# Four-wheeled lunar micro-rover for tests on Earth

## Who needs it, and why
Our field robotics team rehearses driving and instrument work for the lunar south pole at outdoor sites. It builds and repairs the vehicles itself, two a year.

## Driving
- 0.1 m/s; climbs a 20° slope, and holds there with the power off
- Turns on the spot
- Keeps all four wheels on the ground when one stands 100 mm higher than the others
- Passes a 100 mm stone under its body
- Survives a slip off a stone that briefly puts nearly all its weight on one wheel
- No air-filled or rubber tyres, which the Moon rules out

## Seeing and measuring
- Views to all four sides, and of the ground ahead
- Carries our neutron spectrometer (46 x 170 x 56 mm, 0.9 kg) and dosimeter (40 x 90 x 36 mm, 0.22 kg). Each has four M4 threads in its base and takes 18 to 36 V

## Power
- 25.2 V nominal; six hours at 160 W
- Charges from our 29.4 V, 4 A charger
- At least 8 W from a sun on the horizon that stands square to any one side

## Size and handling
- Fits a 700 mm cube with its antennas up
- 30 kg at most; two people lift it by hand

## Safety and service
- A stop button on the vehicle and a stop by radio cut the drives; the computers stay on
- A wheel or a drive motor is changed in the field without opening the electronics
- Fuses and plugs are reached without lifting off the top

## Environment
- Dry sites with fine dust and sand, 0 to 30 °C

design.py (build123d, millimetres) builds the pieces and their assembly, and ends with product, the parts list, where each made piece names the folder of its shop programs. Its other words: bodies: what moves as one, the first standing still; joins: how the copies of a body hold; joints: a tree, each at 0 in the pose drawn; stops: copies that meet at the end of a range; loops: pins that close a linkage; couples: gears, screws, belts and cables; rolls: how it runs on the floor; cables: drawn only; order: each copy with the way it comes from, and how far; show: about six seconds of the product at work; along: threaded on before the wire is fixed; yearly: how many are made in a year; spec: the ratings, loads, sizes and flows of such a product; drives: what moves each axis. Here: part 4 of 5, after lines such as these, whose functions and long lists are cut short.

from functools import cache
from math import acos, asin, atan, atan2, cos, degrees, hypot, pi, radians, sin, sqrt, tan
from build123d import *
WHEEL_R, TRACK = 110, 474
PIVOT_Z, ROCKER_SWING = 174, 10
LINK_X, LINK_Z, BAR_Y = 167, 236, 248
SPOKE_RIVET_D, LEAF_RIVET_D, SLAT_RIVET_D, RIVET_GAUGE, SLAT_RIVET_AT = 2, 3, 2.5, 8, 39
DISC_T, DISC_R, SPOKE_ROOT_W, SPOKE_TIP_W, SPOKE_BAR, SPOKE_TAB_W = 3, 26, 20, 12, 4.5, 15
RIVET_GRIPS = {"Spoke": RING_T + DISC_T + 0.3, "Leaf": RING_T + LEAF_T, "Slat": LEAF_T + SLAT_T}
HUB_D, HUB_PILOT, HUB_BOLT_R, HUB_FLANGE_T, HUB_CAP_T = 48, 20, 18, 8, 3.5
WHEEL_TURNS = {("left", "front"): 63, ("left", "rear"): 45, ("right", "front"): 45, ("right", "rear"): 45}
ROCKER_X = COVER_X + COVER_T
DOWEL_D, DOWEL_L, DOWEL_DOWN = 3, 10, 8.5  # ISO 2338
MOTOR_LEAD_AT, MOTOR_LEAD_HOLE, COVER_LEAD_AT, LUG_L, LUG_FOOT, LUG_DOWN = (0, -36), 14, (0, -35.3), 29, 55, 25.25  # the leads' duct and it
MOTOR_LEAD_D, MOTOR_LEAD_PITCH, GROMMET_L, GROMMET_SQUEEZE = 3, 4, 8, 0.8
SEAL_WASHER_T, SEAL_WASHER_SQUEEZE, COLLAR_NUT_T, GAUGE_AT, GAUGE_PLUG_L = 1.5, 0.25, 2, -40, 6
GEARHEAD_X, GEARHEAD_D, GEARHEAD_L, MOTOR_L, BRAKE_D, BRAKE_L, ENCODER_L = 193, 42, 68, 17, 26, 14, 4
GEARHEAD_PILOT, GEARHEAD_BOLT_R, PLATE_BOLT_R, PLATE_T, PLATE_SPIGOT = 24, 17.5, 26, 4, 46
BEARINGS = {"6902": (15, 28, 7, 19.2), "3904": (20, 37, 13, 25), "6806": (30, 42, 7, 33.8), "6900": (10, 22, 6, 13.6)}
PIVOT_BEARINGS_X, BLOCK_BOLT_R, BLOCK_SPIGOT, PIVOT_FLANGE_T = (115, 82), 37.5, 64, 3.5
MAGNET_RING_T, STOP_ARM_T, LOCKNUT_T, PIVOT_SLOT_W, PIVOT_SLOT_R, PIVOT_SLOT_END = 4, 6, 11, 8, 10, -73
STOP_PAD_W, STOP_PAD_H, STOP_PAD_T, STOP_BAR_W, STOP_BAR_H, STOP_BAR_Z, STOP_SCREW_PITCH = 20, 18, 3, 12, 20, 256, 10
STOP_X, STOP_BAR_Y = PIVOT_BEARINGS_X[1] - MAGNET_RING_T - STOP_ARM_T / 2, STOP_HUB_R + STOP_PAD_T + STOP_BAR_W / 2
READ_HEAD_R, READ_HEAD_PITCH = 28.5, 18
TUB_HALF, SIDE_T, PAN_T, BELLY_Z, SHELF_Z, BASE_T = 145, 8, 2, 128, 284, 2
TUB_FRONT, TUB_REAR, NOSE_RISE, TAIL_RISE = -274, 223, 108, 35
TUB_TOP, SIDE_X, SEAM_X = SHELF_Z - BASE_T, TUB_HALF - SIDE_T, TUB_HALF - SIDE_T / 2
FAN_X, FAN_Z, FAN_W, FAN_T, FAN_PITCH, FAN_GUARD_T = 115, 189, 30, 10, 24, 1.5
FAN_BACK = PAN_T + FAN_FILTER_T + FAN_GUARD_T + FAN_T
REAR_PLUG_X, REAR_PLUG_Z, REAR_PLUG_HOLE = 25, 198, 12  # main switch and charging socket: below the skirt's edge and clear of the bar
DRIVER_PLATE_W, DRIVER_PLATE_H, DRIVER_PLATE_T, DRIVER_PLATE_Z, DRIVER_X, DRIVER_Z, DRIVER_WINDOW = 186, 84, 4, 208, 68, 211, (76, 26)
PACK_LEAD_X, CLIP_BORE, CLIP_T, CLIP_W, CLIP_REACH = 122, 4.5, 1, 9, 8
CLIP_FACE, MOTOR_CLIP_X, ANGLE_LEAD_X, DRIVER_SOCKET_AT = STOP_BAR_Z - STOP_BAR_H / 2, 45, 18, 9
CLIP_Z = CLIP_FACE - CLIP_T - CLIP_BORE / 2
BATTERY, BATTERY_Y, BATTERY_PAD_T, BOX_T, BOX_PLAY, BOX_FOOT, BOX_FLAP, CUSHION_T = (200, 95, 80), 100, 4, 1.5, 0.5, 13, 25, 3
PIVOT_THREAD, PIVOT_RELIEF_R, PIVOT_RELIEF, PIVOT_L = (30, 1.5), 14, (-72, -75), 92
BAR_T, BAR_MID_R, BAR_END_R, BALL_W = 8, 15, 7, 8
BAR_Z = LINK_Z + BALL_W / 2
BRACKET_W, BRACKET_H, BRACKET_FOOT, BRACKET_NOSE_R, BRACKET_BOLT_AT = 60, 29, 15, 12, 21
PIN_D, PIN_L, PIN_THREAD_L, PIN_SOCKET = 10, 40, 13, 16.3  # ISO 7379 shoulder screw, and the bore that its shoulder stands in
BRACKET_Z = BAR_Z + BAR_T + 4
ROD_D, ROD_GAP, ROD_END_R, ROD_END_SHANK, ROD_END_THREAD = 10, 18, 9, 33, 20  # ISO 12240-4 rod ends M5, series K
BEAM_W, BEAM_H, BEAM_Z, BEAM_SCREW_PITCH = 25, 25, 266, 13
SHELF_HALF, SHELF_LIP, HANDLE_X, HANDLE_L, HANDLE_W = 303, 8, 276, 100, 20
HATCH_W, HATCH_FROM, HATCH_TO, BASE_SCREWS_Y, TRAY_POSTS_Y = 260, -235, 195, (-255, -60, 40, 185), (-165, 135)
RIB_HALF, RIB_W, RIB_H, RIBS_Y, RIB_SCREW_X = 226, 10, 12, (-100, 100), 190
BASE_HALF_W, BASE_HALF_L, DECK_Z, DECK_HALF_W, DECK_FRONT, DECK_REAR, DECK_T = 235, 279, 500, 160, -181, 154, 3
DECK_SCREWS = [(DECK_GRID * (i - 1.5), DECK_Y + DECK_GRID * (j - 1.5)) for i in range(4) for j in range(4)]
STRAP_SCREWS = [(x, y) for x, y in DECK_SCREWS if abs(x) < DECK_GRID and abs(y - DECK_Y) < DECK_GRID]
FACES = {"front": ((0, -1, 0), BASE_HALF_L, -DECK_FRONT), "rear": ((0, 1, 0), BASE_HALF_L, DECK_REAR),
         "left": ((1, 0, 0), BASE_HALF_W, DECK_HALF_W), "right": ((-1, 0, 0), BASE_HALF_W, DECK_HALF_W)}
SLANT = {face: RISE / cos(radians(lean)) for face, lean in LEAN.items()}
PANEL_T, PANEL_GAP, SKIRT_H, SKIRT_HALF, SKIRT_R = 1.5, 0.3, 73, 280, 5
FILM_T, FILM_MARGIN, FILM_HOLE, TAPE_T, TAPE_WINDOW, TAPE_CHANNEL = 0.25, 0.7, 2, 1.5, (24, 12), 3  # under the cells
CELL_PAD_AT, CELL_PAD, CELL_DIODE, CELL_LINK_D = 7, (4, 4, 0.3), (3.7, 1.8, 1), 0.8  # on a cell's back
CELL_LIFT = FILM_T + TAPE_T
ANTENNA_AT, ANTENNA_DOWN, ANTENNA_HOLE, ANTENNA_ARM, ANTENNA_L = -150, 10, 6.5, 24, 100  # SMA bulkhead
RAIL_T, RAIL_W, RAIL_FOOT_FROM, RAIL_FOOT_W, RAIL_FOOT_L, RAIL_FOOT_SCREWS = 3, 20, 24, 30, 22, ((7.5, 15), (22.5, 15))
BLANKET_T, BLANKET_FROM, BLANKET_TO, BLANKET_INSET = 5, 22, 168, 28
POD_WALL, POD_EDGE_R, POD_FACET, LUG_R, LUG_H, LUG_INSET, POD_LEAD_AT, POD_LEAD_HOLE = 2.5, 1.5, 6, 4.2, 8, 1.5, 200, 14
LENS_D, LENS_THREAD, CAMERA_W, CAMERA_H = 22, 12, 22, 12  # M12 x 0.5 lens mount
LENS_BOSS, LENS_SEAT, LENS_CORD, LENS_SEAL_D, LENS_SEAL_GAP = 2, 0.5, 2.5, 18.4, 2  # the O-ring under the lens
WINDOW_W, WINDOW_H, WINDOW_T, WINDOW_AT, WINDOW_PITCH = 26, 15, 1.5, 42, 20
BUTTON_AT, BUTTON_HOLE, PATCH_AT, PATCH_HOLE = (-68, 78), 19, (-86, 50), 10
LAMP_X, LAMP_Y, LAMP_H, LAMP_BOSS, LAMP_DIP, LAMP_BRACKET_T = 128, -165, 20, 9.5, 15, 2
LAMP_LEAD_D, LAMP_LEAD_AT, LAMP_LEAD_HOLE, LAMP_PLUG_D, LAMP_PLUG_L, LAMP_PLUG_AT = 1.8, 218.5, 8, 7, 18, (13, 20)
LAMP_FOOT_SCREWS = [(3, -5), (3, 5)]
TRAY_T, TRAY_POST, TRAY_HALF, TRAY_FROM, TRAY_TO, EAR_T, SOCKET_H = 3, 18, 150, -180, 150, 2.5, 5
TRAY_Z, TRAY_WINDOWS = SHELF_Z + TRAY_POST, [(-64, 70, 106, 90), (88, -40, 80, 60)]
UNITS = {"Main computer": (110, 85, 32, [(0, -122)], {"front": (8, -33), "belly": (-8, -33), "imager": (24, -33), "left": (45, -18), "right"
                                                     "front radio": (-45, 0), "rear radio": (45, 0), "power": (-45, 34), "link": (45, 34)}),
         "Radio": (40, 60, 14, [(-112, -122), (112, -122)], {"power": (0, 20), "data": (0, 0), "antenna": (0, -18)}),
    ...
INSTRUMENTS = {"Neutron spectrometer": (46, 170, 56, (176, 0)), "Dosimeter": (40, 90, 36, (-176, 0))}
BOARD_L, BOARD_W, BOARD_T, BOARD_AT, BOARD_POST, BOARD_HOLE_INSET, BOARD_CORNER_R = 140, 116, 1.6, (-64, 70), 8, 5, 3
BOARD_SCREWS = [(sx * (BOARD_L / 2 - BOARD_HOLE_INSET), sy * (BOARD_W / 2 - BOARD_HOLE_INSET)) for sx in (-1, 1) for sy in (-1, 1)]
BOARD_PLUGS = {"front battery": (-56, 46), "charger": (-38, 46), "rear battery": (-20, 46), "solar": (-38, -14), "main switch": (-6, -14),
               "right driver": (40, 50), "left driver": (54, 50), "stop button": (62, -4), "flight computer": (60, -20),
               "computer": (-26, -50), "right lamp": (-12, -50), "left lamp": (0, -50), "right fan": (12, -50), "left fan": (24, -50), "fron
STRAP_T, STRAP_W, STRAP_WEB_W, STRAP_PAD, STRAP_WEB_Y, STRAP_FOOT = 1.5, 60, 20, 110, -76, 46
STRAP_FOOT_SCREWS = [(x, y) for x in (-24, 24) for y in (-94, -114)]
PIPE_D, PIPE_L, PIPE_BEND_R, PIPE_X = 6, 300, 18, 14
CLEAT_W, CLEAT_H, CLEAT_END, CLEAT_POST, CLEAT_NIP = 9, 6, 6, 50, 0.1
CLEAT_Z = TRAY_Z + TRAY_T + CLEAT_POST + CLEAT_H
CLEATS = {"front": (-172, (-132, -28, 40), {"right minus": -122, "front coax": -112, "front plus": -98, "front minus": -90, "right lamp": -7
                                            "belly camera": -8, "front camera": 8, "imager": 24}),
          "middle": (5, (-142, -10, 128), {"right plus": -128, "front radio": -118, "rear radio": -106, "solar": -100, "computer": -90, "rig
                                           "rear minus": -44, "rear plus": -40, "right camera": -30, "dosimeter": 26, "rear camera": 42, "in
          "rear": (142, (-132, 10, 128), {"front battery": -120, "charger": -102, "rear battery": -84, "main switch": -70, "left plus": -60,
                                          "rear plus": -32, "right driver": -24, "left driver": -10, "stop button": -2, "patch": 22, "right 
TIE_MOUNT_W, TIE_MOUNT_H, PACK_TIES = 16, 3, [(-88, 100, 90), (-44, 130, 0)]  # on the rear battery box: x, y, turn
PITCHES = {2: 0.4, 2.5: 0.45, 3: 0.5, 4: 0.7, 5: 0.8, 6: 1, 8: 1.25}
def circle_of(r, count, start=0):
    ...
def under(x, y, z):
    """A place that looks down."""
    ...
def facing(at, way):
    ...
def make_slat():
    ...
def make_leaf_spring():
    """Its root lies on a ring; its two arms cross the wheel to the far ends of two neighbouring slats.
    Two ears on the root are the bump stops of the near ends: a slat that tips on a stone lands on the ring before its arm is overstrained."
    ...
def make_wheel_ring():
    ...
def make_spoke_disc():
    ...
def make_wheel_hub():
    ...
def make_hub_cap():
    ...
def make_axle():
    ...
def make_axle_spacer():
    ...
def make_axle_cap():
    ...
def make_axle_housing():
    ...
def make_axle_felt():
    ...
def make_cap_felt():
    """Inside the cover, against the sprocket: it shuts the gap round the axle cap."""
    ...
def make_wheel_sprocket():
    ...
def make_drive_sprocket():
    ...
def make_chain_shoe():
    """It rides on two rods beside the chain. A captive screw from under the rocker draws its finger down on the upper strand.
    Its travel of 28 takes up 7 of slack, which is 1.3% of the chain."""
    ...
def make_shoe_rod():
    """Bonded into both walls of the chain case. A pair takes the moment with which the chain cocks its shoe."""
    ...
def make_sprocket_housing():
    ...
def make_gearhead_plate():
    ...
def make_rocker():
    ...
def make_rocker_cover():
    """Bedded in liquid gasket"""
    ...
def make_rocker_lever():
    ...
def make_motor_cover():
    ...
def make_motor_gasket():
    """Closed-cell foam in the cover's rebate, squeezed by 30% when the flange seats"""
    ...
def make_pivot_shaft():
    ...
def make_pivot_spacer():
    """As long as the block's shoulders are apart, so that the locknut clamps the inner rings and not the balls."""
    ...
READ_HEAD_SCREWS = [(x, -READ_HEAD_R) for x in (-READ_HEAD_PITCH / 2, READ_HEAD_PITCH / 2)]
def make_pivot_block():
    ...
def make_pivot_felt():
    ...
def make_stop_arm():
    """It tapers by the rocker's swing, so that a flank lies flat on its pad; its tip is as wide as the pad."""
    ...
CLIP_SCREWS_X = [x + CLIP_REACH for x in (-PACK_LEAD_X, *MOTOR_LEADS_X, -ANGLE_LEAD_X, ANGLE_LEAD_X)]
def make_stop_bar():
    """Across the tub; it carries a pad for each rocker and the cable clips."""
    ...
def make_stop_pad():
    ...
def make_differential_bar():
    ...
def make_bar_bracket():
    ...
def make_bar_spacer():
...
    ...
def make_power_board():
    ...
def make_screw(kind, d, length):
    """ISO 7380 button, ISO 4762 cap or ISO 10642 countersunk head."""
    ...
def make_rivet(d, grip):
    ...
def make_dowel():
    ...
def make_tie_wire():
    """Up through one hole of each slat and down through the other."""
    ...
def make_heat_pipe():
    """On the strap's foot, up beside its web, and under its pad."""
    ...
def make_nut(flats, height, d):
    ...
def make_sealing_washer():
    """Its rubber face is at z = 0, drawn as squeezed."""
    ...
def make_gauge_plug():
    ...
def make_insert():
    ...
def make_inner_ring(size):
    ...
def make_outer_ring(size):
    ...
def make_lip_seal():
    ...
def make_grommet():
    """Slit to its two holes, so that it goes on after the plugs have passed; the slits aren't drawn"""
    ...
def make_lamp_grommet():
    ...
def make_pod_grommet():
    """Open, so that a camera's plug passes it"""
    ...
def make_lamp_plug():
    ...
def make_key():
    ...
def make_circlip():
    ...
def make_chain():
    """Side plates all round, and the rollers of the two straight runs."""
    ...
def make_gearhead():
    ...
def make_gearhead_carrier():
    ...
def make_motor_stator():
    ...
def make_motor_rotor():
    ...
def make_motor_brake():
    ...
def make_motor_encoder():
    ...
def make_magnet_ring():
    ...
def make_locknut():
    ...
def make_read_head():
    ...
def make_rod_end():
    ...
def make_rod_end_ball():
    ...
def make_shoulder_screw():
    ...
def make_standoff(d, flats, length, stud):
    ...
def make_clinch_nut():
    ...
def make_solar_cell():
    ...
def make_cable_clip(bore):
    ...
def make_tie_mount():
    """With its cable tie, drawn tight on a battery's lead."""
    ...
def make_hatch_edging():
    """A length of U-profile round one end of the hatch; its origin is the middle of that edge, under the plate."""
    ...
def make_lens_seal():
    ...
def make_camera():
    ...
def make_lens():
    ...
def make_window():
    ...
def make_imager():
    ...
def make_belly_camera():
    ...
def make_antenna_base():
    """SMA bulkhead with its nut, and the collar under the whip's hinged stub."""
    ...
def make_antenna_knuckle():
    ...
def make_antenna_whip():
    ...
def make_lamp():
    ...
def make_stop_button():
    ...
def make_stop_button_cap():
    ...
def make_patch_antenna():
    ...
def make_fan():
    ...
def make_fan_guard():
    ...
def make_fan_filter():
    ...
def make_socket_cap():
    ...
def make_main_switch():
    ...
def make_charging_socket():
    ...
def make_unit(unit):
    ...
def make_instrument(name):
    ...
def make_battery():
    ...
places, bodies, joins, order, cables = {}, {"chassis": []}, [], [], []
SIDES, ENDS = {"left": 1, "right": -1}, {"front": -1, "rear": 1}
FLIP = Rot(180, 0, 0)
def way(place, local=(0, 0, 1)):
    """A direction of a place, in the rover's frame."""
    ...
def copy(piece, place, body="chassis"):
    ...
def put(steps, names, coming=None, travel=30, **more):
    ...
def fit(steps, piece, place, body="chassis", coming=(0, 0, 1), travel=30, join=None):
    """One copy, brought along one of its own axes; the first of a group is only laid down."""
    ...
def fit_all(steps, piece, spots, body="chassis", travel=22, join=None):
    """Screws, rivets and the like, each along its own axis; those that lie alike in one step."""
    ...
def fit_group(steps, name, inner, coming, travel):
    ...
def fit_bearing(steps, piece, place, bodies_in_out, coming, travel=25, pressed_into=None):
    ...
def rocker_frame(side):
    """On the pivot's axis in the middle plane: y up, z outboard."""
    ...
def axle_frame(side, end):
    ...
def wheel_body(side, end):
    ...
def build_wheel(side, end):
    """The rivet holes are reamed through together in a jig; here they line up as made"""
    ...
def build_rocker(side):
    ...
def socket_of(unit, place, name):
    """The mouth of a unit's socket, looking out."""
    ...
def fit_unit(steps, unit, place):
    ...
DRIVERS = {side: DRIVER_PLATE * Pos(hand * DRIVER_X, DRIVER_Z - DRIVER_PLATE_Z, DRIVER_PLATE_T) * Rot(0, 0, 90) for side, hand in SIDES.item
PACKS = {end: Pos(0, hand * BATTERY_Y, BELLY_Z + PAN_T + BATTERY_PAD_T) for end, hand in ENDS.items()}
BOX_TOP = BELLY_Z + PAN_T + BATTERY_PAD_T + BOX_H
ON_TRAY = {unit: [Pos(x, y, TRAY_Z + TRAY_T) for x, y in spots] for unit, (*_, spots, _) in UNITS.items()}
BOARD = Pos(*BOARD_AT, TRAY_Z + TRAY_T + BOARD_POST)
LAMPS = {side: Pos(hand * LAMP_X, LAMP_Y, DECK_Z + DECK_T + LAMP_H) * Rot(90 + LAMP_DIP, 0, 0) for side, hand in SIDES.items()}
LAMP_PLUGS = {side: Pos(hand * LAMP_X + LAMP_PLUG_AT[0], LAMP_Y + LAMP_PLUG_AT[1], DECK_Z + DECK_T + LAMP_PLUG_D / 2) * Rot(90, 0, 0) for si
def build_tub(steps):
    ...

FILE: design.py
def build_suspension(steps):
    for side in SIDES:
        at, body = rocker_frame(side), f"{side} rocker"
        fit_group(steps, body, build_rocker(side), way(at), 100)
        x = PIVOT_BEARINGS_X[1]
        for piece, thickness in (("Magnet ring", MAGNET_RING_T), ("Stop arm", STOP_ARM_T)):
            x -= thickness
            fit(steps, piece, at * Pos(0, 0, x), body, (0, 0, -1))
        fit(steps, "Pivot locknut", at * under(0, 0, x), body)
        fit(steps, "Angle read head", at * under(0, -READ_HEAD_R, PIVOT_BEARINGS_X[1]))
        fit_all(steps, "Cap screw M3x10", [at * under(*p, PIVOT_BEARINGS_X[1] - 5) for p in READ_HEAD_SCREWS], travel=45)
    for end, way_on in ENDS.items():
        inner, y = [], way_on * STOP_BAR_Y
        stop_bar = fit(inner, "Stop bar", Pos(0, y, STOP_BAR_Z))
        pads = [Plane((hand * STOP_X, y - way_on * STOP_BAR_W / 2, STOP_BAR_Z), x_dir=(1, 0, 0), z_dir=(0, -way_on, 0)).location for hand in SIDES.values()]
        fit_all(inner, "Stop pad", pads, travel=8, join=(stop_bar, "glue"))
        clips = [under(x, y, CLIP_FACE) for x in CLIP_SCREWS_X[:1 if end == "front" else None]]
        fit_all(inner, "Cable clip", clips[:1], travel=10)
        fit_all(inner, "Motor lead clip", clips[1:], travel=10)
        fit_all(inner, "Button screw M3x6", [clip * Pos(0, 0, 2 * CLIP_T) for clip in clips], travel=10)
        fit_group(steps, f"{end} stop bar", inner, [0, 0, 1], 50)
    fit_all(steps, "Countersunk screw M4x16", [facing((hand * TUB_HALF, y, z), (hand, 0, 0)) for hand in (1, -1) for y, z in STOP_SCREWS])
    fit(steps, "Bar bracket", Pos(0, BAR_Y, BRACKET_Z), coming=(0, 1, 0))
    fit_all(steps, "Cap screw M6x40", [facing((x, BEAM_Y - BEAM_W / 2, BEAM_Z), (0, -1, 0)) for x in (-BRACKET_BOLT_AT, BRACKET_BOLT_AT)], travel=45)
    inner, step = [], BEARINGS["6900"][2]
    stack = [Pos(0, BAR_Y, BRACKET_Z - k * step) for k in range(1, 5)]
    bar = fit(inner, "Differential bar", Pos(0, BAR_Y, BAR_Z), "bar")
    fit_bearing(inner, "Bar bearing", stack[1], ("chassis", "bar"), (0, 0, -1), pressed_into=bar)
    fit(inner, "Bar spacer", stack[2], coming=(0, 0, -1))
    fit_bearing(inner, "Bar bearing", stack[3], ("chassis", "bar"), (0, 0, -1), pressed_into=bar)
    fit(inner, "Bar spacer", stack[0])
    fit_group(steps, "differential bar", inner, [0, 1, 0], 40)
    fit(steps, "Shoulder screw", stack[3] * FLIP, travel=60)
    for side, hand in SIDES.items():
        inner, link = [], f"{side} link"
        eyes = (Plane((hand * LINK_X, 0, LINK_Z), x_dir=(0, 1, 0), z_dir=(hand, 0, 0)).location, Plane((hand * LINK_X, BAR_Y, LINK_Z), x_dir=(0, -1, 0), z_dir=(0, 0, -1)).location)
        fit(inner, "Link rod", facing((hand * LINK_X, ROD_GAP, LINK_Z), (0, 1, 0)), link)
        for eye, held_by in zip(eyes, (f"{side} rocker", "bar")):
            end = []
            put(end, [copy("Rod end", eye, link), copy("Rod end ball", eye, held_by)])
            fit(end, "Thin nut M5", eye * Pos(ROD_GAP - 2.5, 0, 0) * Rot(0, 90, 0), link, travel=20)
            fit_group(inner, f"{link} end at the {held_by}", end, way(eye, (-1, 0, 0)), 20)
        fit_group(steps, link, inner, [hand, 0, 0], 30)
        for eye, held_by in zip(eyes, (f"{side} rocker", "bar")):
            fit(steps, "Button screw M5x16", eye * Pos(0, 0, BALL_W / 2), held_by, travel=20)
    for side, end in WHEEL_TURNS:
        axle = axle_frame(side, end)
        fit_group(steps, wheel_body(side, end), build_wheel(side, end), way(axle), 70)
        fit(steps, "Button screw M5x16", axle * Pos(0, 0, TRACK / 2 + DISC_T + HUB_CAP_T), wheel_body(side, end))


def camera_place(face):
    panel = panel_of(face)
    return on_face(face, pod_at(panel), 0) * pod_face(panel).location


def antenna_place(face):
    return on_face(face, ANTENNA_AT, SLANT[face] - ANTENNA_DOWN)


def build_panel(face):
    steps, shell, panel = [], [], panel_of(face)
    plate = fit(steps, f"{panel.capitalize()} panel", panel_place(face))
    kind, bed, outward = "Side" if panel == "side" else "End", plate, (0, 0, -1 if face == "left" else 1)
    for ply, above_panel, t in (("film", 0, FILM_T), ("tape", FILM_T, TAPE_T)):
        lies = face_plane(face).location * Pos(0, 0, above_panel) * (Pos(0, 0, t) * Rot(0, 180, 0) if face == "left" else Location())
        bed = fit(steps, f"{kind} {ply}", lies, coming=outward, travel=8, join=(bed, "glue"))
    fit_all(steps, "Solar cell", [on_face(face, u, s, CELL_LIFT) for u, s in cell_places(panel)], travel=8, join=(bed, "glue"))
    fit_all(steps, "Pod grommet", [on_face(face, u, s) for u, s in pod_leads(panel)], travel=8, join=(plate, "snap"))
    seat, eye = on_face(face, pod_at(panel), 0), camera_place(face)
    housing = fit(shell, f"{panel.capitalize()} pod", seat)
    fit_all(shell, "Insert M2.5", [seat * under(u, s, 0) for u, s in pod_lugs(panel)], travel=8, join=(housing, "press"))
    backing = lambda mm: [v * mm for v in way(eye, (0, 0, -1))]
    camera, = put(shell, [copy("Camera", eye * Pos(0, 0, -POD_WALL))], path=[backing(6), [v * 50 for v in way(seat, (0, 0, -1))]])
    joins.append([camera, housing, "glue"])
    fit(shell, "Lens seal", eye * Pos(0, 0, LENS_SEAT + LENS_SEAL_GAP / 2), travel=8)  # it keeps the focus that the lens is turned to
    fit(shell, "Lens", eye * Pos(0, 0, LENS_SEAT + LENS_SEAL_GAP))
    if face == "front":
        pane = seat * pod_face(panel, WINDOW_AT).location
        fit_all(shell, "Window", [pane * Pos(0, v, 0) for v in (-WINDOW_PITCH / 2, WINDOW_PITCH / 2)], travel=6, join=(housing, "glue"))
        imager, = put(shell, [copy("Multispectral imager", pane * Pos(0, 0, -POD_WALL))], path=[backing(8), [v * 60 for v in way(seat, (0, 0, -1))]])
        joins.append([imager, housing, "glue"])
    fit_group(steps, f"{face} pod", shell, way(seat), 20)
    fit_all(steps, "Button screw M2.5x6", [seat * under(u, s, -PANEL_T) for u, s in pod_lugs(panel)])
    lining = panel_place(face) * Pos(0, 0, BLANKET_T if face == "left" else -PANEL_T)
    fit(steps, f"{panel.capitalize()} blanket", lining, coming=(0, 0, 1 if face == "left" else -1), join=(plate, "glue"))
    if face in ENDS:
        foot = antenna_place(face)
        put(steps, [copy("Antenna base", foot), copy("Antenna knuckle", foot), copy("Antenna whip", Pos((foot * Pos(0, 0, ANTENNA_ARM)).position))], way(foot), 15)
        fit(steps, "Antenna nut", foot * under(0, 0, -PANEL_T), travel=12)
    if face == "front":
        fit_all(steps, "Lamp grommet", [on_face(face, hand * LAMP_X, LAMP_LEAD_AT) for hand in SIDES.values()], travel=8, join=(plate, "snap"))
    if face == "left":
        fit(steps, "Top frame", Location(), coming=(-1, 0, 0))
        fit_all(steps, "Button screw M2.5x6", panel_screw_places(face)[-8:])
    return steps


def build_body(steps):
    inner = []
    plate = fit(inner, "Base plate", Pos(0, 0, TUB_TOP))
    for turn in (0, 180):
        fit(inner, "Hand grip", Rot(0, 0, turn) * Pos(HANDLE_X + HANDLE_W / 2, 0, TUB_TOP), coming=(0, 0, -1), join=(plate, "glue"))
    fit(inner, "Hood gasket", Pos(0, 0, SHELF_Z), join=(plate, "glue"))
    for y, turn in ((HATCH_FROM, 180), (HATCH_TO, 0)):
        fit(inner, "Hatch edging", Pos(0, y, TUB_TOP) * Rot(0, 0, turn), coming=(0, -1, 0), travel=10, join=(plate, "glue"))
    fit_all(inner, "Shelf rib", [Pos(0, y, SHELF_Z) for y in RIBS_Y])
    fit_all(inner, "Button screw M4x10", [under(x, y, TUB_TOP) for x, y in RIB_SCREWS])
    for end in ENDS:
        for side in SIDES:
            fit(inner, f"{end.capitalize()} {side} rail", Location())
    for name, (*_, at) in INSTRUMENTS.items():
        fit(inner, name, Pos(*at, SHELF_Z))
        fit_all(inner, "Button screw M4x8", [under(at[0] + x, at[1] + y, TUB_TOP) for x, y in INSTRUMENT_SCREWS[name]])
    fit_all(inner, "Button screw M3x6", [under(x, y, TUB_TOP) for x, y in RAIL_SCREWS])
    fit_group(steps, "base", inner, [0, 0, 1], 40)
    fit_all(steps, "Button screw M4x10", [Pos(x, y, SHELF_Z) for x in (-SEAM_X, SEAM_X) for y in BASE_SCREWS_Y])
    fit_all(steps, "Button screw M4x20", [Pos(x, y, SHELF_Z + RIB_H) for x in (-SEAM_X, SEAM_X) for y in RIBS_Y])
    posts = [Pos(x, y, SHELF_Z) for x in (-SEAM_X, SEAM_X) for y in TRAY_POSTS_Y]
    fit_all(steps, "Tray standoff", posts)
    inner = []
    fit(inner, "Electronics tray", Pos(0, 0, TRAY_Z))
    for unit, spots in ON_TRAY.items():
        for spot in spots:
            fit_unit(inner, unit, spot)
    fit_all(inner, "Board standoff", [BOARD * Pos(x, y, -BOARD_POST) for x, y in BOARD_SCREWS])
    fit(inner, "Power board", BOARD)
    fit_all(inner, "Button screw M3x6", [BOARD * Pos(x, y, BOARD_T) for x, y in BOARD_SCREWS])
    cleat_posts = [Pos(x, y, TRAY_Z + TRAY_T) for y, xs, _ in CLEATS.values() for x in xs]
    fit_all(inner, "Cleat standoff", cleat_posts)
    steps.append({"group": "tray", "steps": inner})
    put(steps, ["@tray"], path=[[0, 0, 35], [-460, 0, 0]])  # in from the right, between the rails
    fit_all(steps, "Button screw M4x10", [post * Pos(0, 0, TRAY_POST + TRAY_T) for post in posts])
    for which, (y, *_) in CLEATS.items():
        fit(steps, f"{which.capitalize()} cleat", Pos(0, y, CLEAT_Z))
        fit(steps, f"{which.capitalize()} cleat", under(0, y, CLEAT_Z), coming=(0, 0, -1))
    fit_all(steps, "Button screw M4x20", [post * Pos(0, 0, CLEAT_POST + 2 * CLEAT_H) for post in cleat_posts])
    inner = []
    strap = fit(inner, "Heat strap", Location())
    for hand in SIDES.values():
        fit(inner, "Heat pipe", Pos(hand * PIPE_X, 0, 0), coming=(hand, 0, 0), travel=50, join=(strap, "solder"))
    fit_all(inner, "Clinch nut M3", [under(x, y, DECK_Z - RAIL_T - STRAP_T) for x, y in STRAP_SCREWS], travel=6, join=(strap, "press"))
    fit_group(steps, "heat strap", inner, [0, 0, 1], 40)
    fit_all(steps, "Button screw M3x6", [Pos(x, y, STRAP_Z + STRAP_T) for x, y in STRAP_FOOT_SCREWS])
    for face in ("left", "front", "rear"):
        fit_group(steps, f"{face} panel", build_panel(face), [0, 0, 1] if face == "left" else way(on_face(face, 0, 0)), 230 if face == "left" else 40)
        fit_all(steps, "Button screw M2.5x6", panel_screw_places(face)[:-8 if face == "left" else None])
    inner, top = [], DECK_Z + DECK_T
    fit(inner, "Deck", Pos(0, 0, DECK_Z))
    put(inner, [copy(piece, Pos(*BUTTON_AT, top)) for piece in ("Stop button", "Stop button cap")], [0, 0, 1], 40)
    fit(inner, "Panel nut M19", under(*BUTTON_AT, DECK_Z), travel=35)
    fit(inner, "Patch antenna", Pos(*PATCH_AT, top))
    fit(inner, "Panel nut M10", under(*PATCH_AT, DECK_Z))
    fit_group(steps, "deck", inner, [0, 0, 1], 50)
    fit_all(steps, "Button screw M3x6", [Pos(*p, top) for p in DECK_SCREWS if p not in STRAP_SCREWS])
    fit_all(steps, "Button screw M3x10", [Pos(*p, top) for p in STRAP_SCREWS])
    for side, hand in SIDES.items():
        foot = Pos(hand * LAMP_X, LAMP_Y, top)
        fit(steps, "Lamp bracket", foot)
        fit_all(steps, "Button screw M2.5x5", [foot * Pos(x, y, LAMP_BRACKET_T) for x, y in LAMP_FOOT_SCREWS])
        fit(steps, "Lamp", LAMPS[side], coming=(1, 0, 0))
        fit(steps, "Button screw M3x6", foot * facing((-LAMP_BOSS - LAMP_BRACKET_T, 0, LAMP_H), (-1, 0, 0)))
        fit(steps, "Lamp plug", LAMP_PLUGS[side], coming=(0, 1, 0))
    fit_group(steps, "right panel", build_panel("right"), [-1, 0, 0], 80)
    fit_all(steps, "Button screw M2.5x6", panel_screw_places("right"))


build_tub(order)
build_suspension(order)
build_body(order)



def lead(d, finish, corners, on=None):
    """A cable through corners, each rounded to a little over three diameters; on names the body of each corner."""
    corners, on = [Vector(c.position if isinstance(c, Location) else c) for c in corners], on or ["chassis"] * len(corners)
    runs = [(b - a).normalized() for a, b in zip(corners, corners[1:])]
    through = [(on[0], corners[0], runs[0])]
    for corner, body, before, after in zip(corners[1:], on[1:], runs, runs[1:]):
        angle, r = before.get_angle(after), 3.4 * d
        if angle < 1:
            through.append((body, corner, after))
            continue
        start, pivot = corner - before * r * tan(radians(angle / 2)), Axis((0, 0, 0), before.cross(after))
        spoke, count = before.cross(pivot.direction) * r, int(angle // 50) + 1
        through += [(body, start - spoke + spoke.rotate(pivot, angle * k / count), before.rotate(pivot, angle * k / count)) for k in range(count + 1)]
    through.append((on[-1], corners[-1], runs[-1]))
    cables.append({"d": d, "finish": finish, "through": [[body, [round(v, 2) for v in at], [round(v, 3) for v in heading]] for body, at, heading in through]})


def plug(unit, name, which=0):
    return socket_of(unit, ON_TRAY[unit][which], name)


def header(name):
    return BOARD * Pos(*BOARD_PLUGS[name], BOARD_T)


def above(place, z):
    return place.position.X, place.position.Y, z


def down_to(place, z):
    return [above(place, z), place]


def cleated(name, finish, before, cleats, after):
    """A lead that is clamped in those cleats between two runs of corners; it goes straight into and out of each."""
    d, (corners, after) = lead_size(name), ([Vector(c.position if isinstance(c, Location) else c) for c in run] for run in (before, after))
    seats = [Vector(CLEATS[which][2][name], CLEATS[which][0], CLEAT_Z) for which in cleats]
    for seat, onward in zip(seats, seats[1:] + after[:1]):
        straight, beside = Vector(0, (CLEAT_W / 2 + 6 * d) * (1 if onward.Y > seat.Y else -1), 0), lambda p: hypot(p.X - seat.X, p.Z - seat.Z) > 0.01
        corners += [seat - straight] * beside(corners[-1]) + [seat] + [seat + straight] * beside(onward)
    lead(d, finish, corners + after)


def plugged(name, finish, before, cleats, socket):
    cleated(name, finish, [*before, *BIGHTS.get(name, [])], cleats, [*DIVES.get(name, []), *down_to(socket, TURN_Z.get(name, CLEAT_Z))])


def jumper(name, finish, a, b, cleats=()):
    """From one socket on the tray to another."""
    plugged(name, finish, [a, above(a, CLEAT_Z if cleats else TURN_Z[name])], cleats, b)


def from_tub(name, finish, corners, socket):
    """Back to its own y behind the tray, and up through the hatch to the rear cleat."""
    (x, _, z), y = corners[-1].position if isinstance(corners[-1], Location) else corners[-1], RISERS[name]
    past_motor_leads = [(x, y, CLIP_FACE)] if z < DRIVER_Z else []
    plugged(name, finish, [*corners, (x, y, z), *past_motor_leads, (CLEATS["rear"][2][name], y, CLEAT_Z)], ["rear"], socket)


def string_of(face):
    """One face's cells in series: an insulated link in the tape from each pad to the next, and two leads in through film, panel and blanket to the tracker."""
    panel, pad_face = panel_of(face), CELL_LIFT - CELL_PAD[2]
    for link in string_links(panel):
        lead(CELL_LINK_D, GREY, [on_face(face, u, s, pad_face - CELL_LINK_D / 2) for u, s in link])
    for (u, s), pole, colour, pin in zip(string_ends(panel), ("plus", "minus"), (RED, BLACK), (2, -2) if face == "rear" else (-2, 2)):
        name = f"{face} {pole}"
        cleats = [which for which in ("front", "rear", "middle") if name in CLEATS[which][2]]
        plugged(name, colour, [on_face(face, u, s, pad_face), on_face(face, u, s, -30)], cleats, plug("Solar tracker", face) * Pos(pin, 0))


# So that the leads pass each other: the height at which one turns down to its socket, and the y of its rise through the hatch
TURN_Z = {"front data": 353, "rear data": 353, "flight computer": 361, "spectrometer": 357, "rear radio": 345, "computer": 373, "inertial": 373, "link": 357,
          "left fan": 357, "left plus": 357, "left minus": 357, "right minus": 357}
RISERS = {"front battery": 166, "charger": 176, "rear battery": 184, "main switch": 176, "right fan": 180, "left fan": 180,
          "right driver": 162, "left driver": 176, "right command": 170, "left command": 166, "right angle": 160, "left angle": 160}
DIVES = {"rear radio": [(-106, -52, 345), (100, -52, 345)]}
BIGHTS = {"right minus": [(-140, -190, 430)], "right plus": [(-150, 110, 430)], "right camera": [(-120, 100, 445)], "left lamp": [(0, -150, 445)],
          "left minus": [(0, -186, 340)], "left plus": [(-45, 180, 400)], "rear plus": [(-20, 190, 380)], "rear minus": [(-70, 190, 380)]}
BLACK, RED, GREY, ORANGE = "black rubber", "#a8201a plastic", "#8a8d90 plastic", "#d9731a plastic"
for side, hand in SIDES.items():
    at, driver, rocker = rocker_frame(side), DRIVERS[side], f"{side} rocker"
    duct = MOTOR_LEAD_AT[1]
    inside = [(-24, GEARHEAD_X + GEARHEAD_L + 1), (-24.5, 250), (duct, 215), (duct, ROCKER_X + 3.4), (-5, 128.3), (-5, 95)]
    for name, colour, u in (("motor", ORANGE, -MOTOR_LEAD_PITCH / 2), ("sensors", GREY, MOTOR_LEAD_PITCH / 2)):
        socket, under_clip = socket_of("Motor driver", driver, name), CLIP_FACE - CLIP_T - MOTOR_LEAD_D / 2
        x, _, z = socket.position
        clipped = [(x + hand * (MOTOR_CLIP_X - DRIVER_X), y, z) for y, z in ((hand * u, PIVOT_Z - 5), (hand * u, under_clip), (60, under_clip))] + [(x, 105, under_clip), (x, 150, z)]
        lead(MOTOR_LEAD_D, colour, [*[at * Pos(u, v, w) for v, w in inside], *clipped, socket], [rocker] * len(inside) + ["chassis"] * (len(clipped) + 1))
    from_tub(f"{side} driver", RED, [socket_of("Motor driver", driver, "power")], header(f"{side} driver"))
    from_tub(f"{side} command", GREY, [socket_of("Motor driver", driver, "signal")], plug("Flight computer", f"{side} driver"))
    head = at * Pos(0, -READ_HEAD_R, PIVOT_BEARINGS_X[1] - 10)
    from_tub(f"{side} angle", GREY, [head, (hand * ANGLE_LEAD_X, 0, head.position.Z), (hand * ANGLE_LEAD_X, 0, CLIP_FACE - CLIP_T - MOTOR_LEAD_D / 2)], plug("Flight computer", f"{side} angle"))
    from_tub(f"{side} fan", BLACK, [(hand * FAN_X, TUB_REAR - FAN_BACK, FAN_Z)], header(f"{side} fan"))
    lamp, coupling, entry = LAMPS[side], LAMP_PLUGS[side], on_face("front", hand * LAMP_X, LAMP_LEAD_AT)
    lead(LAMP_LEAD_D, BLACK, [lamp * Pos(0, 0, -22), lamp * Pos(0, 0, -40), coupling * Pos(0, 0, -LAMP_PLUG_L / 2 - 9), coupling * Pos(0, 0, -LAMP_PLUG_L / 2)])
    plugged(f"{side} lamp", BLACK, [coupling * Pos(0, 0, LAMP_PLUG_L / 2), coupling * Pos(0, 0, 16), coupling * Pos(-3, 8, 40), coupling * Pos(-8, 1, 59), entry * Pos(0, 0, 14), entry * Pos(0, 0, -30)],
            ["front", "middle"], header(f"{side} lamp"))
for end, pack in PACKS.items():
    socket, tied = pack * Pos(-BATTERY[0] / 2 - SOCKET_H, 0, 30), BOX_TOP + TIE_MOUNT_H + CLIP_BORE / 2
    _, y, z = socket.position
    run = [(-PACK_LEAD_X, y, CLIP_Z)] if end == "front" else [(-PACK_LEAD_X, y, tied), (PACK_TIES[-1][0], y, tied)]
    from_tub(f"{end} battery", RED, [socket, (-PACK_LEAD_X, y, z), *run], header(f"{end} battery"))
from_tub("main switch", RED, [rear_wall(REAR_PLUG_X, REAR_PLUG_Z) * Pos(0, 0, -28)], header("main switch"))
from_tub("charger", RED, [rear_wall(-REAR_PLUG_X, REAR_PLUG_Z) * Pos(0, 0, -20)], header("charger"))
back = BELLY_CAMERA * Pos(0, 0, -18)
plugged("belly camera", BLACK, [back, back * Pos(0, 0, -20)], ["front"], plug("Main computer", "belly"))
for face in FACES:
    string_of(face)
    eyes = {face: camera_place(face) * Pos(0, 0, -POD_WALL - CAMERA_H)}
    if face == "front":
        eyes["imager"] = camera_place(face) * Pos(WINDOW_AT, 0, -POD_WALL - 10)
    for socket, eye in eyes.items():
        name, hole = (socket, on_face(face, WINDOW_AT, POD_LEAD_AT)) if socket == "imager" else (f"{face} camera", on_face(face, pod_at(panel_of(face)), POD_LEAD_AT))
        u, s, out = Plane(hole).to_local_coords(eye.position)
        du, ds, dout = Plane(hole).to_local_coords((eye * Pos(0, 0, -1)).position) - Vector(u, s, out)
        knee = max(-s / ds, 5)
        plugged(name, BLACK, [eye, eye * Pos(0, 0, -knee), hole * Pos(0, s + knee * ds, -35)], ["front" if face == "front" else "middle"], plug("Main computer", socket))
for which, end in enumerate(ENDS):
    tail = antenna_place(end) * Pos(0, 0, -10)
    plugged(f"{end} coax", BLACK, [tail, tail * Pos(0, 0, -25)], ["rear", "middle"] if which else ["front"], plug("Radio", "antenna", which))
    jumper(f"{end} data", GREY, plug("Radio", "data", which), plug("Main computer", f"{end} radio"))
    jumper(f"{end} radio", RED, header(f"{end} radio"), plug("Radio", "power", which), ["middle"])
for unit, name, run, cleats in (("Neutron spectrometer", "spectrometer", [], []), ("Dosimeter", "dosimeter", [(-150, -22, 380), (-20, -22, 380)], ["middle"])):
    _, length, height, at = INSTRUMENTS[unit]
    socket = Pos(at[0], at[1] + length / 2 - 15, SHELF_Z + height + SOCKET_H)
    plugged(name, GREY, [socket, above(socket, 364), *run], cleats, plug("Flight computer", name))
jumper("solar", RED, header("solar"), plug("Solar tracker", "out"), ["middle"])
jumper("computer", RED, header("computer"), plug("Main computer", "power"), ["middle"])
jumper("flight computer", RED, header("flight computer"), plug("Flight computer", "power"))
jumper("link", GREY, plug("Flight computer", "link"), plug("Main computer", "link"), ["middle"])
jumper("inertial", GREY, plug("Flight computer", "inertial"), plug("Inertial unit", "data"), ["middle"])
plugged("stop button", RED, [(*BUTTON_AT, DECK_Z + DECK_T - 32), (*BUTTON_AT, 450), (CLEATS["rear"][2]["stop button"], 165, 410)], ["rear"], header("stop button"))
plugged("patch", BLACK, [(*PATCH_AT, DECK_Z + DECK_T - 12), (*PATCH_AT, 440), (CLEATS["rear"][2]["patch"], 162, 395)], ["rear"], plug("Flight computer", "patch"))


def copies(piece, shape):
    return [place * shape for place in places[piece]]


if __name__ == "__main__":
    assembly = Compound(children=[
        *copies("Belly pan", make_belly_pan()),  # Belly pan
        *copies("Clinch nut M3", make_clinch_nut()),  # Clinch nut M3
        *copies("Driver plate", make_driver_plate()),  # Driver plate
        *copies("Motor driver", make_unit("Motor driver")),  # Motor driver
        *copies("Button screw M3x6", make_screw("Button", 3, 6)),  # Button screw M3x6
        *copies("Fan filter", make_fan_filter()),  # Fan filter
        *copies("Fan guard", make_fan_guard()),  # Fan guard
        *copies("Fan", make_fan()),  # Fan
        *copies("Button screw M3x20", make_screw("Button", 3, 20)),  # Button screw M3x20
        *copies("Nut M3", make_nut(5.5, 2.4, 3)),  # Nut M3
        *copies("Main switch", make_main_switch()),  # Main switch
        *copies("Panel nut M12", make_nut(15, 2.5, 12)),  # Panel nut M12
        *copies("Charging socket", make_charging_socket()),  # Charging socket
        *copies("Socket cap", make_socket_cap()),  # Socket cap
        *copies("Camera plate", make_camera_plate()),  # Camera plate
        *copies("Belly camera", make_belly_camera()),  # Belly camera
        *copies("Button screw M2.5x6", make_screw("Button", 2.5, 6)),  # Button screw M2.5x6
        *copies("Battery pad", make_battery_pad()),  # Battery pad
        *copies("Battery pack", make_battery()),  # Battery pack
        *copies("Battery box", make_battery_box()),  # Battery box
        *copies("Battery cushion", make_battery_cushion()),  # Battery cushion
        *copies("Button screw M3x10", make_screw("Button", 3, 10)),  # Button screw M3x10
        *copies("Left side plate", make_left_side_plate()),  # Left side plate
        *copies("Pivot block", make_pivot_block()),  # Pivot block
        *copies("Pivot bearing inner ring", make_inner_ring("6806")),  # Pivot bearing inner ring
        *copies("Pivot bearing outer ring", make_outer_ring("6806")),  # Pivot bearing outer ring
        *copies("Pivot spacer", make_pivot_spacer()),  # Pivot spacer
        *copies("Countersunk screw M4x16", make_screw("Countersunk", 4, 16)),  # Countersunk screw M4x16
        *copies("Pivot felt", make_pivot_felt()),  # Pivot felt

        *copies("Right side plate", make_right_side_plate()),  # Right side plate
        *copies("Button screw M3x8", make_screw("Button", 3, 8)),  # Button screw M3x8
        *copies("Cross beam", make_cross_beam()),  # Cross beam
        *copies("Rocker", make_rocker()),  # Rocker
        *copies("Dowel", make_dowel()),  # Dowel
        *copies("Grommet", make_grommet()),  # Grommet
        *copies("Axle housing", make_axle_housing()),  # Axle housing
        *copies("Axle bearing inner ring", make_inner_ring("6902")),  # Axle bearing inner ring
        *copies("Axle bearing outer ring", make_outer_ring("6902")),  # Axle bearing outer ring
        *copies("Axle spacer", make_axle_spacer()),  # Axle spacer
        *copies("Lip seal", make_lip_seal()),  # Lip seal
        *copies("Axle felt", make_axle_felt()),  # Axle felt
        *copies("Axle", make_axle()),  # Axle
        *copies("Key", make_key()),  # Key
        *copies("Sprocket housing", make_sprocket_housing()),  # Sprocket housing
        *copies("Drive bearing inner ring", make_inner_ring("3904")),  # Drive bearing inner ring
        *copies("Drive bearing outer ring", make_outer_ring("3904")),  # Drive bearing outer ring
        *copies("Countersunk screw M4x10", make_screw("Countersunk", 4, 10)),  # Countersunk screw M4x10
        *copies("Drive sprocket", make_drive_sprocket()),  # Drive sprocket
        *copies("Circlip", make_circlip()),  # Circlip
        *copies("Wheel sprocket", make_wheel_sprocket()),  # Wheel sprocket
        *copies("Axle cap", make_axle_cap()),  # Axle cap
        *copies("Axle cap screw", make_screw("Countersunk", 4, 12)),  # Axle cap screw
        *copies("Chain", make_chain()),  # Chain
        *copies("Chain shoe", make_chain_shoe()),  # Chain shoe
        *copies("Sealing washer", make_sealing_washer()),  # Sealing washer
        *copies("Thin nut M4", make_nut(7, COLLAR_NUT_T, 4)),  # Thin nut M4
        *copies("Countersunk screw M4x50", make_screw("Countersunk", 4, 50)),  # Countersunk screw M4x50
        *copies("Shoe rod", make_shoe_rod()),  # Shoe rod
        *copies("Gauge plug", make_gauge_plug()),  # Gauge plug
        *copies("Gearhead", make_gearhead()),  # Gearhead
        *copies("Gearhead carrier", make_gearhead_carrier()),  # Gearhead carrier
        *copies("Motor stator", make_motor_stator()),  # Motor stator
        *copies("Motor rotor", make_motor_rotor()),  # Motor rotor
        *copies("Motor brake", make_motor_brake()),  # Motor brake
        *copies("Motor encoder", make_motor_encoder()),  # Motor encoder
        *copies("Gearhead plate", make_gearhead_plate()),  # Gearhead plate
        *copies("Countersunk screw M4x12", make_screw("Countersunk", 4, 12)),  # Countersunk screw M4x12
        *copies("Cap screw M3x10", make_screw("Cap", 3, 10)),  # Cap screw M3x10
        *copies("Motor cover", make_motor_cover()),  # Motor cover
        *copies("Motor gasket", make_motor_gasket()),  # Motor gasket
        *copies("Rocker cover", make_rocker_cover()),  # Rocker cover
        *copies("Cap felt", make_cap_felt()),  # Cap felt
        *copies("Pivot shaft", make_pivot_shaft()),  # Pivot shaft
        *copies("Rocker lever", make_rocker_lever()),  # Rocker lever
        *copies("Cap screw M4x12", make_screw("Cap", 4, 12)),  # Cap screw M4x12
        *copies("Magnet ring", make_magnet_ring()),  # Magnet ring
        *copies("Stop arm", make_stop_arm()),  # Stop arm
        *copies("Pivot locknut", make_locknut()),  # Pivot locknut
        *copies("Angle read head", make_read_head()),  # Angle read head
        *copies("Stop bar", make_stop_bar()),  # Stop bar
        *copies("Stop pad", make_stop_pad()),  # Stop pad
        *copies("Cable clip", make_cable_clip(CLIP_BORE)),  # Cable clip
        *copies("Motor lead clip", make_cable_clip(MOTOR_LEAD_D)),  # Motor lead clip
        *copies("Bar bracket", make_bar_bracket()),  # Bar bracket
        *copies("Cap screw M6x40", make_screw("Cap", 6, 40)),  # Cap screw M6x40
        *copies("Differential bar", make_differential_bar()),  # Differential bar
        *copies("Bar bearing inner ring", make_inner_ring("6900")),  # Bar bearing inner ring
        *copies("Bar bearing outer ring", make_outer_ring("6900")),  # Bar bearing outer ring
        *copies("Bar spacer", make_bar_spacer()),  # Bar spacer
        *copies("Shoulder screw", make_shoulder_screw()),  # Shoulder screw
        *copies("Link rod", make_link_rod()),  # Link rod
        *copies("Rod end", make_rod_end()),  # Rod end
        *copies("Rod end ball", make_rod_end_ball()),  # Rod end ball
        *copies("Thin nut M5", make_nut(8, 2.5, 5)),  # Thin nut M5
        *copies("Button screw M5x16", make_screw("Button", 5, 16)),  # Button screw M5x16
        *copies("Wheel hub", make_wheel_hub()),  # Wheel hub
        *copies("Spoke disc", make_spoke_disc()),  # Spoke disc
        *copies("Hub cap", make_hub_cap()),  # Hub cap
        *copies("Wheel ring", make_wheel_ring()),  # Wheel ring
        *copies("Spoke rivet", make_rivet(SPOKE_RIVET_D, RIVET_GRIPS["Spoke"])),  # Spoke rivet
        *copies("Leaf spring", make_leaf_spring()),  # Leaf spring
        *copies("Leaf rivet", make_rivet(LEAF_RIVET_D, RIVET_GRIPS["Leaf"])),  # Leaf rivet
        *copies("Slat", make_slat()),  # Slat
        *copies("Slat rivet", make_rivet(SLAT_RIVET_D, RIVET_GRIPS["Slat"])),  # Slat rivet
        *copies("Tie wire", make_tie_wire()),  # Tie wire
        *copies("Base plate", make_base_plate()),  # Base plate
        *copies("Hand grip", make_hand_grip()),  # Hand grip
        *copies("Hood gasket", make_hood_gasket()),  # Hood gasket
        *copies("Shelf rib", make_shelf_rib()),  # Shelf rib
        *copies("Front left rail", make_front_left_rail()),  # Front left rail
        *copies("Front right rail", make_front_right_rail()),  # Front right rail
        *copies("Rear left rail", make_rear_left_rail()),  # Rear left rail
        *copies("Rear right rail", make_rear_right_rail()),  # Rear right rail
        *copies("Neutron spectrometer", make_instrument("Neutron spectrometer")),  # Neutron spectrometer
        *copies("Button screw M4x8", make_screw("Button", 4, 8)),  # Button screw M4x8
        *copies("Dosimeter", make_instrument("Dosimeter")),  # Dosimeter
        *copies("Button screw M4x10", make_screw("Button", 4, 10)),  # Button screw M4x10
        *copies("Button screw M4x20", make_screw("Button", 4, 20)),  # Button screw M4x20
        *copies("Tray standoff", make_standoff(4, 7, TRAY_POST, 10)),  # Tray standoff
        *copies("Electronics tray", make_electronics_tray()),  # Electronics tray
        *copies("Main computer", make_unit("Main computer")),  # Main computer
        *copies("Radio", make_unit("Radio")),  # Radio
        *copies("Solar tracker", make_unit("Solar tracker")),  # Solar tracker
        *copies("Inertial unit", make_unit("Inertial unit")),  # Inertial unit
        *copies("Flight computer", make_unit("Flight computer")),  # Flight computer
        *copies("Board standoff", make_standoff(3, 5.5, BOARD_POST, 5)),  # Board standoff
        *copies("Power board", make_power_board()),  # Power board
        *copies("Cleat standoff", make_standoff(4, 7, CLEAT_POST, 6)),  # Cleat standoff
        *copies("Front cleat", make_front_cleat()),  # Front cleat
        *copies("Middle cleat", make_middle_cleat()),  # Middle cleat
        *copies("Rear cleat", make_rear_cleat()),  # Rear cleat
        *copies("Hatch edging", make_hatch_edging()),  # Hatch edging
        *copies("Tie mount", make_tie_mount()),  # Tie mount
        *copies("Heat strap", make_heat_strap()),  # Heat strap
        *copies("Heat pipe", make_heat_pipe()),  # Heat pipe
        *copies("Side panel", make_side_panel()),  # Side panel
        *copies("Side film", make_side_film()),  # Side film
        *copies("Side tape", make_side_tape()),  # Side tape
        *copies("End film", make_end_film()),  # End film
        *copies("End tape", make_end_tape()),  # End tape
        *copies("Solar cell", make_solar_cell()),  # Solar cell
        *copies("Side pod", make_side_pod()),  # Side pod
        *copies("Insert M2.5", make_insert()),  # Insert M2.5
        *copies("Camera", make_camera()),  # Camera
        *copies("Lens seal", make_lens_seal()),  # Lens seal
        *copies("Lens", make_lens()),  # Lens
        *copies("Side blanket", make_side_blanket()),  # Side blanket
        *copies("Top frame", make_top_frame()),  # Top frame
        *copies("Front panel", make_front_panel()),  # Front panel
        *copies("Front pod", make_front_pod()),  # Front pod
        *copies("Window", make_window()),  # Window
        *copies("Multispectral imager", make_imager()),  # Multispectral imager
        *copies("Front blanket", make_front_blanket()),  # Front blanket
        *copies("Antenna base", make_antenna_base()),  # Antenna base
        *copies("Antenna knuckle", make_antenna_knuckle()),  # Antenna knuckle
        *copies("Antenna whip", make_antenna_whip()),  # Antenna whip
        *copies("Antenna nut", make_nut(8, 2, 6.35)),  # Antenna nut
        *copies("Lamp grommet", make_lamp_grommet()),  # Lamp grommet
        *copies("Pod grommet", make_pod_grommet()),  # Pod grommet
        *copies("Rear panel", make_rear_panel()),  # Rear panel
        *copies("Rear pod", make_rear_pod()),  # Rear pod
        *copies("Rear blanket", make_rear_blanket()),  # Rear blanket
        *copies("Deck", make_deck()),  # Deck
        *copies("Stop button", make_stop_button()),  # Stop button
        *copies("Stop button cap", make_stop_button_cap()),  # Stop button cap
        *copies("Panel nut M19", make_nut(22, 3, 19)),  # Panel nut M19
        *copies("Patch antenna", make_patch_antenna()),  # Patch antenna
        *copies("Panel nut M10", make_nut(13, 2.5, 10)),  # Panel nut M10
        *copies("Lamp bracket", make_lamp_bracket()),  # Lamp bracket
        *copies("Button screw M2.5x5", make_screw("Button", 2.5, 5)),  # Button screw M2.5x5
        *copies("Lamp", make_lamp()),  # Lamp
        *copies("Lamp plug", make_lamp_plug()),  # Lamp plug
    ])


# ---------------------------------------------------------------- the product

AL6061, AL5052, AL7075, LAMINATE = "aluminium 6061-T6", "aluminium 5052-H32", "aluminium 7075-T6", "phenolic laminate"
BRIGHT, DARK, CARBON, FOIL = "aluminium", "#2b2a2c paint", "#17181b paint", "#c9a227 plastic"
MADE = {
    (AL5052, BRIGHT): ["Slat", "Belly pan", "Base plate", "Top frame", "Battery box", "Lamp bracket", "Front left rail", "Front right rail", "Rear left rail", "Rear right rail"],
    (AL6061, BRIGHT): ["Hub cap", "Axle housing", "Axle spacer", "Rocker", "Rocker cover", "Sprocket housing", "Gearhead plate", "Pivot block", "Stop arm", "Stop bar", "Bar bracket", "Bar spacer", "Link rod", "Cross beam",
                       "Left side plate", "Right side plate", "Camera plate", "Driver plate", "Electronics tray", "Deck", "Pivot spacer", "Shelf rib"],
    (AL6061, DARK): ["Axle cap"],
    (AL7075, DARK): ["Wheel hub"],
    (AL7075, BRIGHT): ["Rocker lever", "Differential bar"],
    ("titanium grade 2", "#5c5956 paint"): ["Spoke disc"],
    ("stainless spring steel 301", "stainless steel"): ["Leaf spring", "Wheel ring"],
    ("stainless steel 420", "stainless steel"): ["Axle"],
    ("stainless steel 303", "stainless steel"): ["Pivot shaft", "Shoe rod"],
    ("steel C45", "blackened steel"): ["Wheel sprocket", "Drive sprocket"],
    ("acetal (POM)", "white plastic"): ["Chain shoe"],
    ("copper", "copper"): ["Heat strap"],
    ("felt", "#b9b4a8 plastic"): ["Axle felt", "Cap felt", "Pivot felt"],
    ("rubber NBR", "black rubber"): ["Stop pad"],
    ("foam", FOIL): ["Side blanket", "Front blanket", "Rear blanket"],  # its facing is metallised film
    ("foam", "black rubber"): ["Battery cushion", "Hood gasket", "Motor gasket", "Side tape", "End tape"],
    ("PET", "black plastic"): ["Side film", "End film"],
    (AL7075, CARBON): ["Side panel", "Front panel", "Rear panel"],
    (LAMINATE, "#8a6a3a plastic"): ["Battery pad"],
    ("PA12", "white plastic"): ["Side pod", "Front pod", "Rear pod"],
    ("PA12", "black plastic"): ["Motor cover", "Hand grip", "Front cleat", "Middle cleat", "Rear cleat"],
    ("FR4", "green plastic"): ["Power board"],
}


def thread(male, d, start, end, pitch=None):
    return {"male": male, "d": d, "pitch": pitch or PITCHES[d], "from": list(start), "to": list(end)}


def along_z(male, d, z0, z1, pitch=None, spots=((0, 0),)):
    return [thread(male, d, (x, y, z0), (x, y, z1), pitch) for x, y in spots]


def bought(name, finish, material, grams, threads=None, **more):
    return {"bought": name, "finish": finish, "material": material, "grams": grams, **({"threads": threads} if threads else {}), **more}


STEEL, PLASTIC, CASE = ("stainless steel", "stainless steel 304"), ("black plastic", "ABS"), ("#3c4046 paint", AL6061)
GEARMOTOR = "planetary gearbox 42 mm 488:1, 15 N m and 25 peak, with flat brushless motor 30 W, 0.0255 N m/A, 1.2 ohm, Hall sensors, spring-applied brake 24 V 0.06 N m and encoder"
WHIP, BUTTON = "dipole antenna 2.4 GHz, hinged, with SMA bulkhead", "latching stop button 19 mm, 36 V 2 A, normally closed"
ROD_END = "rod end ISO 12240-4 M5, male, PTFE lined"
pieces = {name: {"folder": name.lower().replace(" ", "_"), "material": material, "finish": finish} for (material, finish), names in MADE.items() for name in names}
for name in places:
    kind, _, size = name.partition(" screw M")
    if size:
        pieces[name] = {"bought": {"Button": "ISO7380", "Cap": "ISO4762", "Countersunk": "ISO10642"}[kind] + " M" + size, "finish": "stainless steel"}
for ring, grams in (("inner", (9, 18, 3)), ("outer", (16, 34, 7))):
    pieces[f"Axle bearing {ring} ring"] = {"bought": "BEARING 6902"}
    pieces[f"Pivot bearing {ring} ring"] = bought("thin-section ball bearing 6806-2RS 30 x 42 x 7", *STEEL, grams[0])
    pieces[f"Drive bearing {ring} ring"] = bought("double-row angular contact ball bearing 3904-2RS 20 x 37 x 13", "steel", "bearing steel 100Cr6", grams[1])
    pieces[f"Bar bearing {ring} ring"] = bought("sealed ball bearing 6900-2RS 10 x 22 x 6", "steel", "bearing steel 100Cr6", grams[2])
for use, d in (("Spoke", SPOKE_RIVET_D), ("Leaf", LEAF_RIVET_D), ("Slat", SLAT_RIVET_D)):
    pieces[f"{use} rivet"] = {"bought": f"RIVET {d}x{RIVET_GRIPS[use]:g}", "finish": "stainless steel", "material": "stainless steel 304"}
pieces.update({
    "Countersunk screw M4x50": {"bought": "ISO10642 M4x50, fully threaded", "finish": "stainless steel"},
    "Thin nut M4": {"bought": "ISO4035 M4", "finish": "stainless steel"},
    "Sealing washer": bought("sealing washer 4 x 9 x 1.5, stainless with a bonded NBR face", *STEEL, 0.3),
    "Gauge plug": {"bought": f"ISO4026 M6x{GAUGE_PLUG_L} with nylon sealing patch", "finish": "stainless steel"},
    "Axle cap screw": {"bought": "ISO10642 M4x12", "finish": "blackened steel"},
    "Dowel": {"bought": f"ISO2338 {DOWEL_D}x{DOWEL_L}"},
    "Tie wire": bought("wire rope 0.8 mm 7 x 7, closed with a crimp sleeve", *STEEL, 2, flexible=True),
    "Thin nut M5": {"bought": "ISO4035 M5", "finish": "stainless steel"},
    "Nut M3": {"bought": "ISO4032 M3", "finish": "stainless steel"},
    "Lens seal": {"bought": "ORING 12x2.5"},
    "Clinch nut M3": {"bought": "CLINCH M3"},
    "Insert M2.5": {"bought": "INSERT M2.5x4"},
    "Panel nut M10": bought("panel nut M10 x 0.75", *STEEL, 1.5, along_z(False, 10, 0, 2.5, 0.75)),
    "Panel nut M12": bought("panel nut M12 x 0.75", *STEEL, 2, along_z(False, 12, 0, 2.5, 0.75)),
    "Panel nut M19": bought("panel nut M19 x 1", *STEEL, 3, along_z(False, 19, 0, 3, 1)),
    "Antenna nut": bought("SMA bulkhead nut 1/4-36", "brass", "brass C360", 0.5, along_z(False, 6.35, 0, 2, 0.706)),
    "Tray standoff": bought("hex standoff M4 x 18, male and female", BRIGHT, AL6061, 2, along_z(True, 4, 0, -10) + along_z(False, 4, TRAY_POST, TRAY_POST - 9)),
    "Cleat standoff": bought(f"hex standoff M4 x {CLEAT_POST}, male and female", BRIGHT, AL6061, 5.5, along_z(True, 4, 0, -6) + along_z(False, 4, CLEAT_POST, CLEAT_POST - 9)),
    "Hatch edging": bought("edge protection U-profile for 2 mm sheet, self-adhesive, cut to 390", "black rubber", "rubber EPDM", 6),
    "Tie mount": bought("bonded cable tie mount 16 x 16, with a 2.5 mm tie", "white plastic", "PA6", 0.7),
    "Board standoff": bought("hex standoff M3 x 8, male and female", *STEEL, 1.5, along_z(True, 3, 0, -5) + along_z(False, 3, BOARD_POST, 2)),
    "Shoulder screw": bought("shoulder screw ISO 7379 10 x 40 M8, class 12.9", "blackened steel", "alloy steel 42CrMo4", 40, along_z(True, 8, -PIN_L, -PIN_L - PIN_THREAD_L)),
    "Pivot locknut": bought("self-locking shaft nut GUK M30 x 1.5, with nylon insert", *STEEL, 65, along_z(False, PIVOT_THREAD[0], 0, LOCKNUT_T, PIVOT_THREAD[1])),
    "Key": bought("parallel key DIN 6885 A 4 x 4 x 16", "steel", "steel C45", 1.9),
    "Circlip": bought("circlip DIN 471 20 x 1.2", "blackened steel", "spring steel", 1.3, flexible=True),
    "Grommet": bought("split sealing insert 14 mm for two 3 mm cables", "black rubber", "silicone", 1.3),
    "Lamp grommet": bought("split grommet for an 8 mm hole", "black rubber", "silicone", 0.3),
    "Pod grommet": bought("open grommet for a 14 mm hole", "black rubber", "silicone", 0.3),
    "Lamp plug": bought("sealed in-line connector, two poles, keyed", *PLASTIC, 1),
    "Socket cap": bought("dust cap M12 x 0.75", *PLASTIC, 1, along_z(False, 12, 3, 10, 0.75)),
    "Fan filter": bought("dust filter 30 x 30, 50 micron mesh in a frame", "black plastic", "PA6", 1.5),
    "Heat pipe": bought(f"sintered heat pipe {PIPE_D} x {PIPE_L}, 40 W", "copper", "copper", 27),
    "Motor lead clip": bought("P-clip for a 3 mm cable, M3", "white plastic", "PA6", 0.3),
    "Cable clip": bought("P-clip for a 4.5 mm cable, M3", "white plastic", "PA6", 0.4),
    "Fan guard": bought("finger guard 30 x 30", *PLASTIC, 0.6),
    "Lip seal": bought("PTFE lip seal 20 x 28 x 4", "black rubber", "rubber FKM", 3),
    "Chain": bought("roller chain ISO 606 05B-1, 8 mm pitch, 70 links, riveted endless", "steel", "steel C45", 100),
    "Rod end": bought(ROD_END, *STEEL, 10, [thread(True, 5, (ROD_END_SHANK - ROD_END_THREAD, 0, 0), (ROD_END_SHANK, 0, 0))]),
    "Rod end ball": bought(ROD_END, *STEEL, 4),
    "Gearhead": bought(GEARMOTOR, *STEEL, 440, along_z(False, 4, 0, 9, spots=circle_of(GEARHEAD_BOLT_R, 4, 45))),
    "Gearhead carrier": bought(GEARMOTOR, *STEEL, 95),
    "Motor stator": bought(GEARMOTOR, "blackened steel", "steel DC01", 55),
    "Motor rotor": bought(GEARMOTOR, *STEEL, 35),
    "Motor brake": bought(GEARMOTOR, *STEEL, 35),
    "Motor encoder": bought(GEARMOTOR, *PLASTIC, 6),
    "Magnet ring": bought("encoder magnet ring 30 x 44", "blackened steel", "stainless steel 430", 18),
    "Angle read head": bought("absolute magnetic angle sensor 5 V", *PLASTIC, 4),
    "Battery pack": bought("lithium-ion pack 7S 25.2 V 20 Ah with 15 A fuse, protection board, thermistor and heater", "#2d5fa8 plastic", "PVC", 2900),
    "Motor driver": bought("brushless motor driver 36 V with brake output, its current limited to 2 A, 3.2 A peak", *CASE, 90),
    "Main computer": bought("vision computer 9 to 36 V 15 W, conduction cooled", *CASE, 480, along_z(False, 3, UNITS["Main computer"][2], UNITS["Main computer"][2] - 7, spots=[(x, y - UNITS["Main computer"][3][0][1]) for x, y in STRAP_FOOT_SCREWS])),
    "Flight computer": bought("on-board computer 9 to 36 V 2 W", *CASE, 200),
    "Solar tracker": bought("four-channel buck-boost solar charge tracker 60 W for 7S lithium-ion, constant current up to 29.4 V, with remote battery sense", *CASE, 190),
    "Inertial unit": bought("inertial measurement unit 5 V 0.5 W", "#d9731a paint", AL6061, 35),
    "Radio": bought("radio module 2.4 GHz 5 V 2 W", *CASE, 55),
    "Neutron spectrometer": bought("neutron spectrometer 18 to 36 V 1.5 W", "#c9a227 paint", AL6061, 900, along_z(False, 4, 0, 10, spots=INSTRUMENT_SCREWS["Neutron spectrometer"])),
    "Dosimeter": bought("radiation dosimeter 18 to 36 V 0.3 W", "#c9a227 paint", AL6061, 220, along_z(False, 4, 0, 10, spots=INSTRUMENT_SCREWS["Dosimeter"])),
    "Solar cell": bought("epoxy solar module 55 x 55, 1 V 0.4 W, with a bypass diode across its pads", "#0f1428 plastic", "FR4", 11),
    "Camera": bought("camera module 5 V 1 W, M12 mount", *PLASTIC, 9, along_z(False, LENS_THREAD, 0, -7, 0.5)),
    "Lens": bought("wide-angle lens M12 x 0.5, sealed", "black plastic", "glass", 8, along_z(True, LENS_THREAD, 0, -10, 0.5)),
    "Window": bought("filter glass 26 x 15 x 1.5", "#14162a plastic", "glass", 1.5),
    "Multispectral imager": bought("multispectral imager with LED illuminator 5 V 2 W", *PLASTIC, 18),
    "Belly camera": bought("sealed camera 5 V 1 W", *PLASTIC, 45, along_z(False, 2.5, 0, -6, spots=BELLY_CAMERA_SCREWS)),
    "Antenna base": bought(WHIP, "brass", "brass C360", 6, along_z(True, 6.35, 0, -10, 0.706)),
    "Antenna knuckle": bought(WHIP, *PLASTIC, 2),
    "Antenna whip": bought(WHIP, *PLASTIC, 6),
    "Patch antenna": bought("patch antenna with M10 stud", "white plastic", "ASA", 25, along_z(True, 10, 0, -12, 0.75)),
    "Lamp": bought("LED spot lamp 10 to 32 V 1.5 W", BRIGHT, AL6061, 14, [thread(False, 3, (-LAMP_BOSS, 0, 0), (6 - LAMP_BOSS, 0, 0))]),
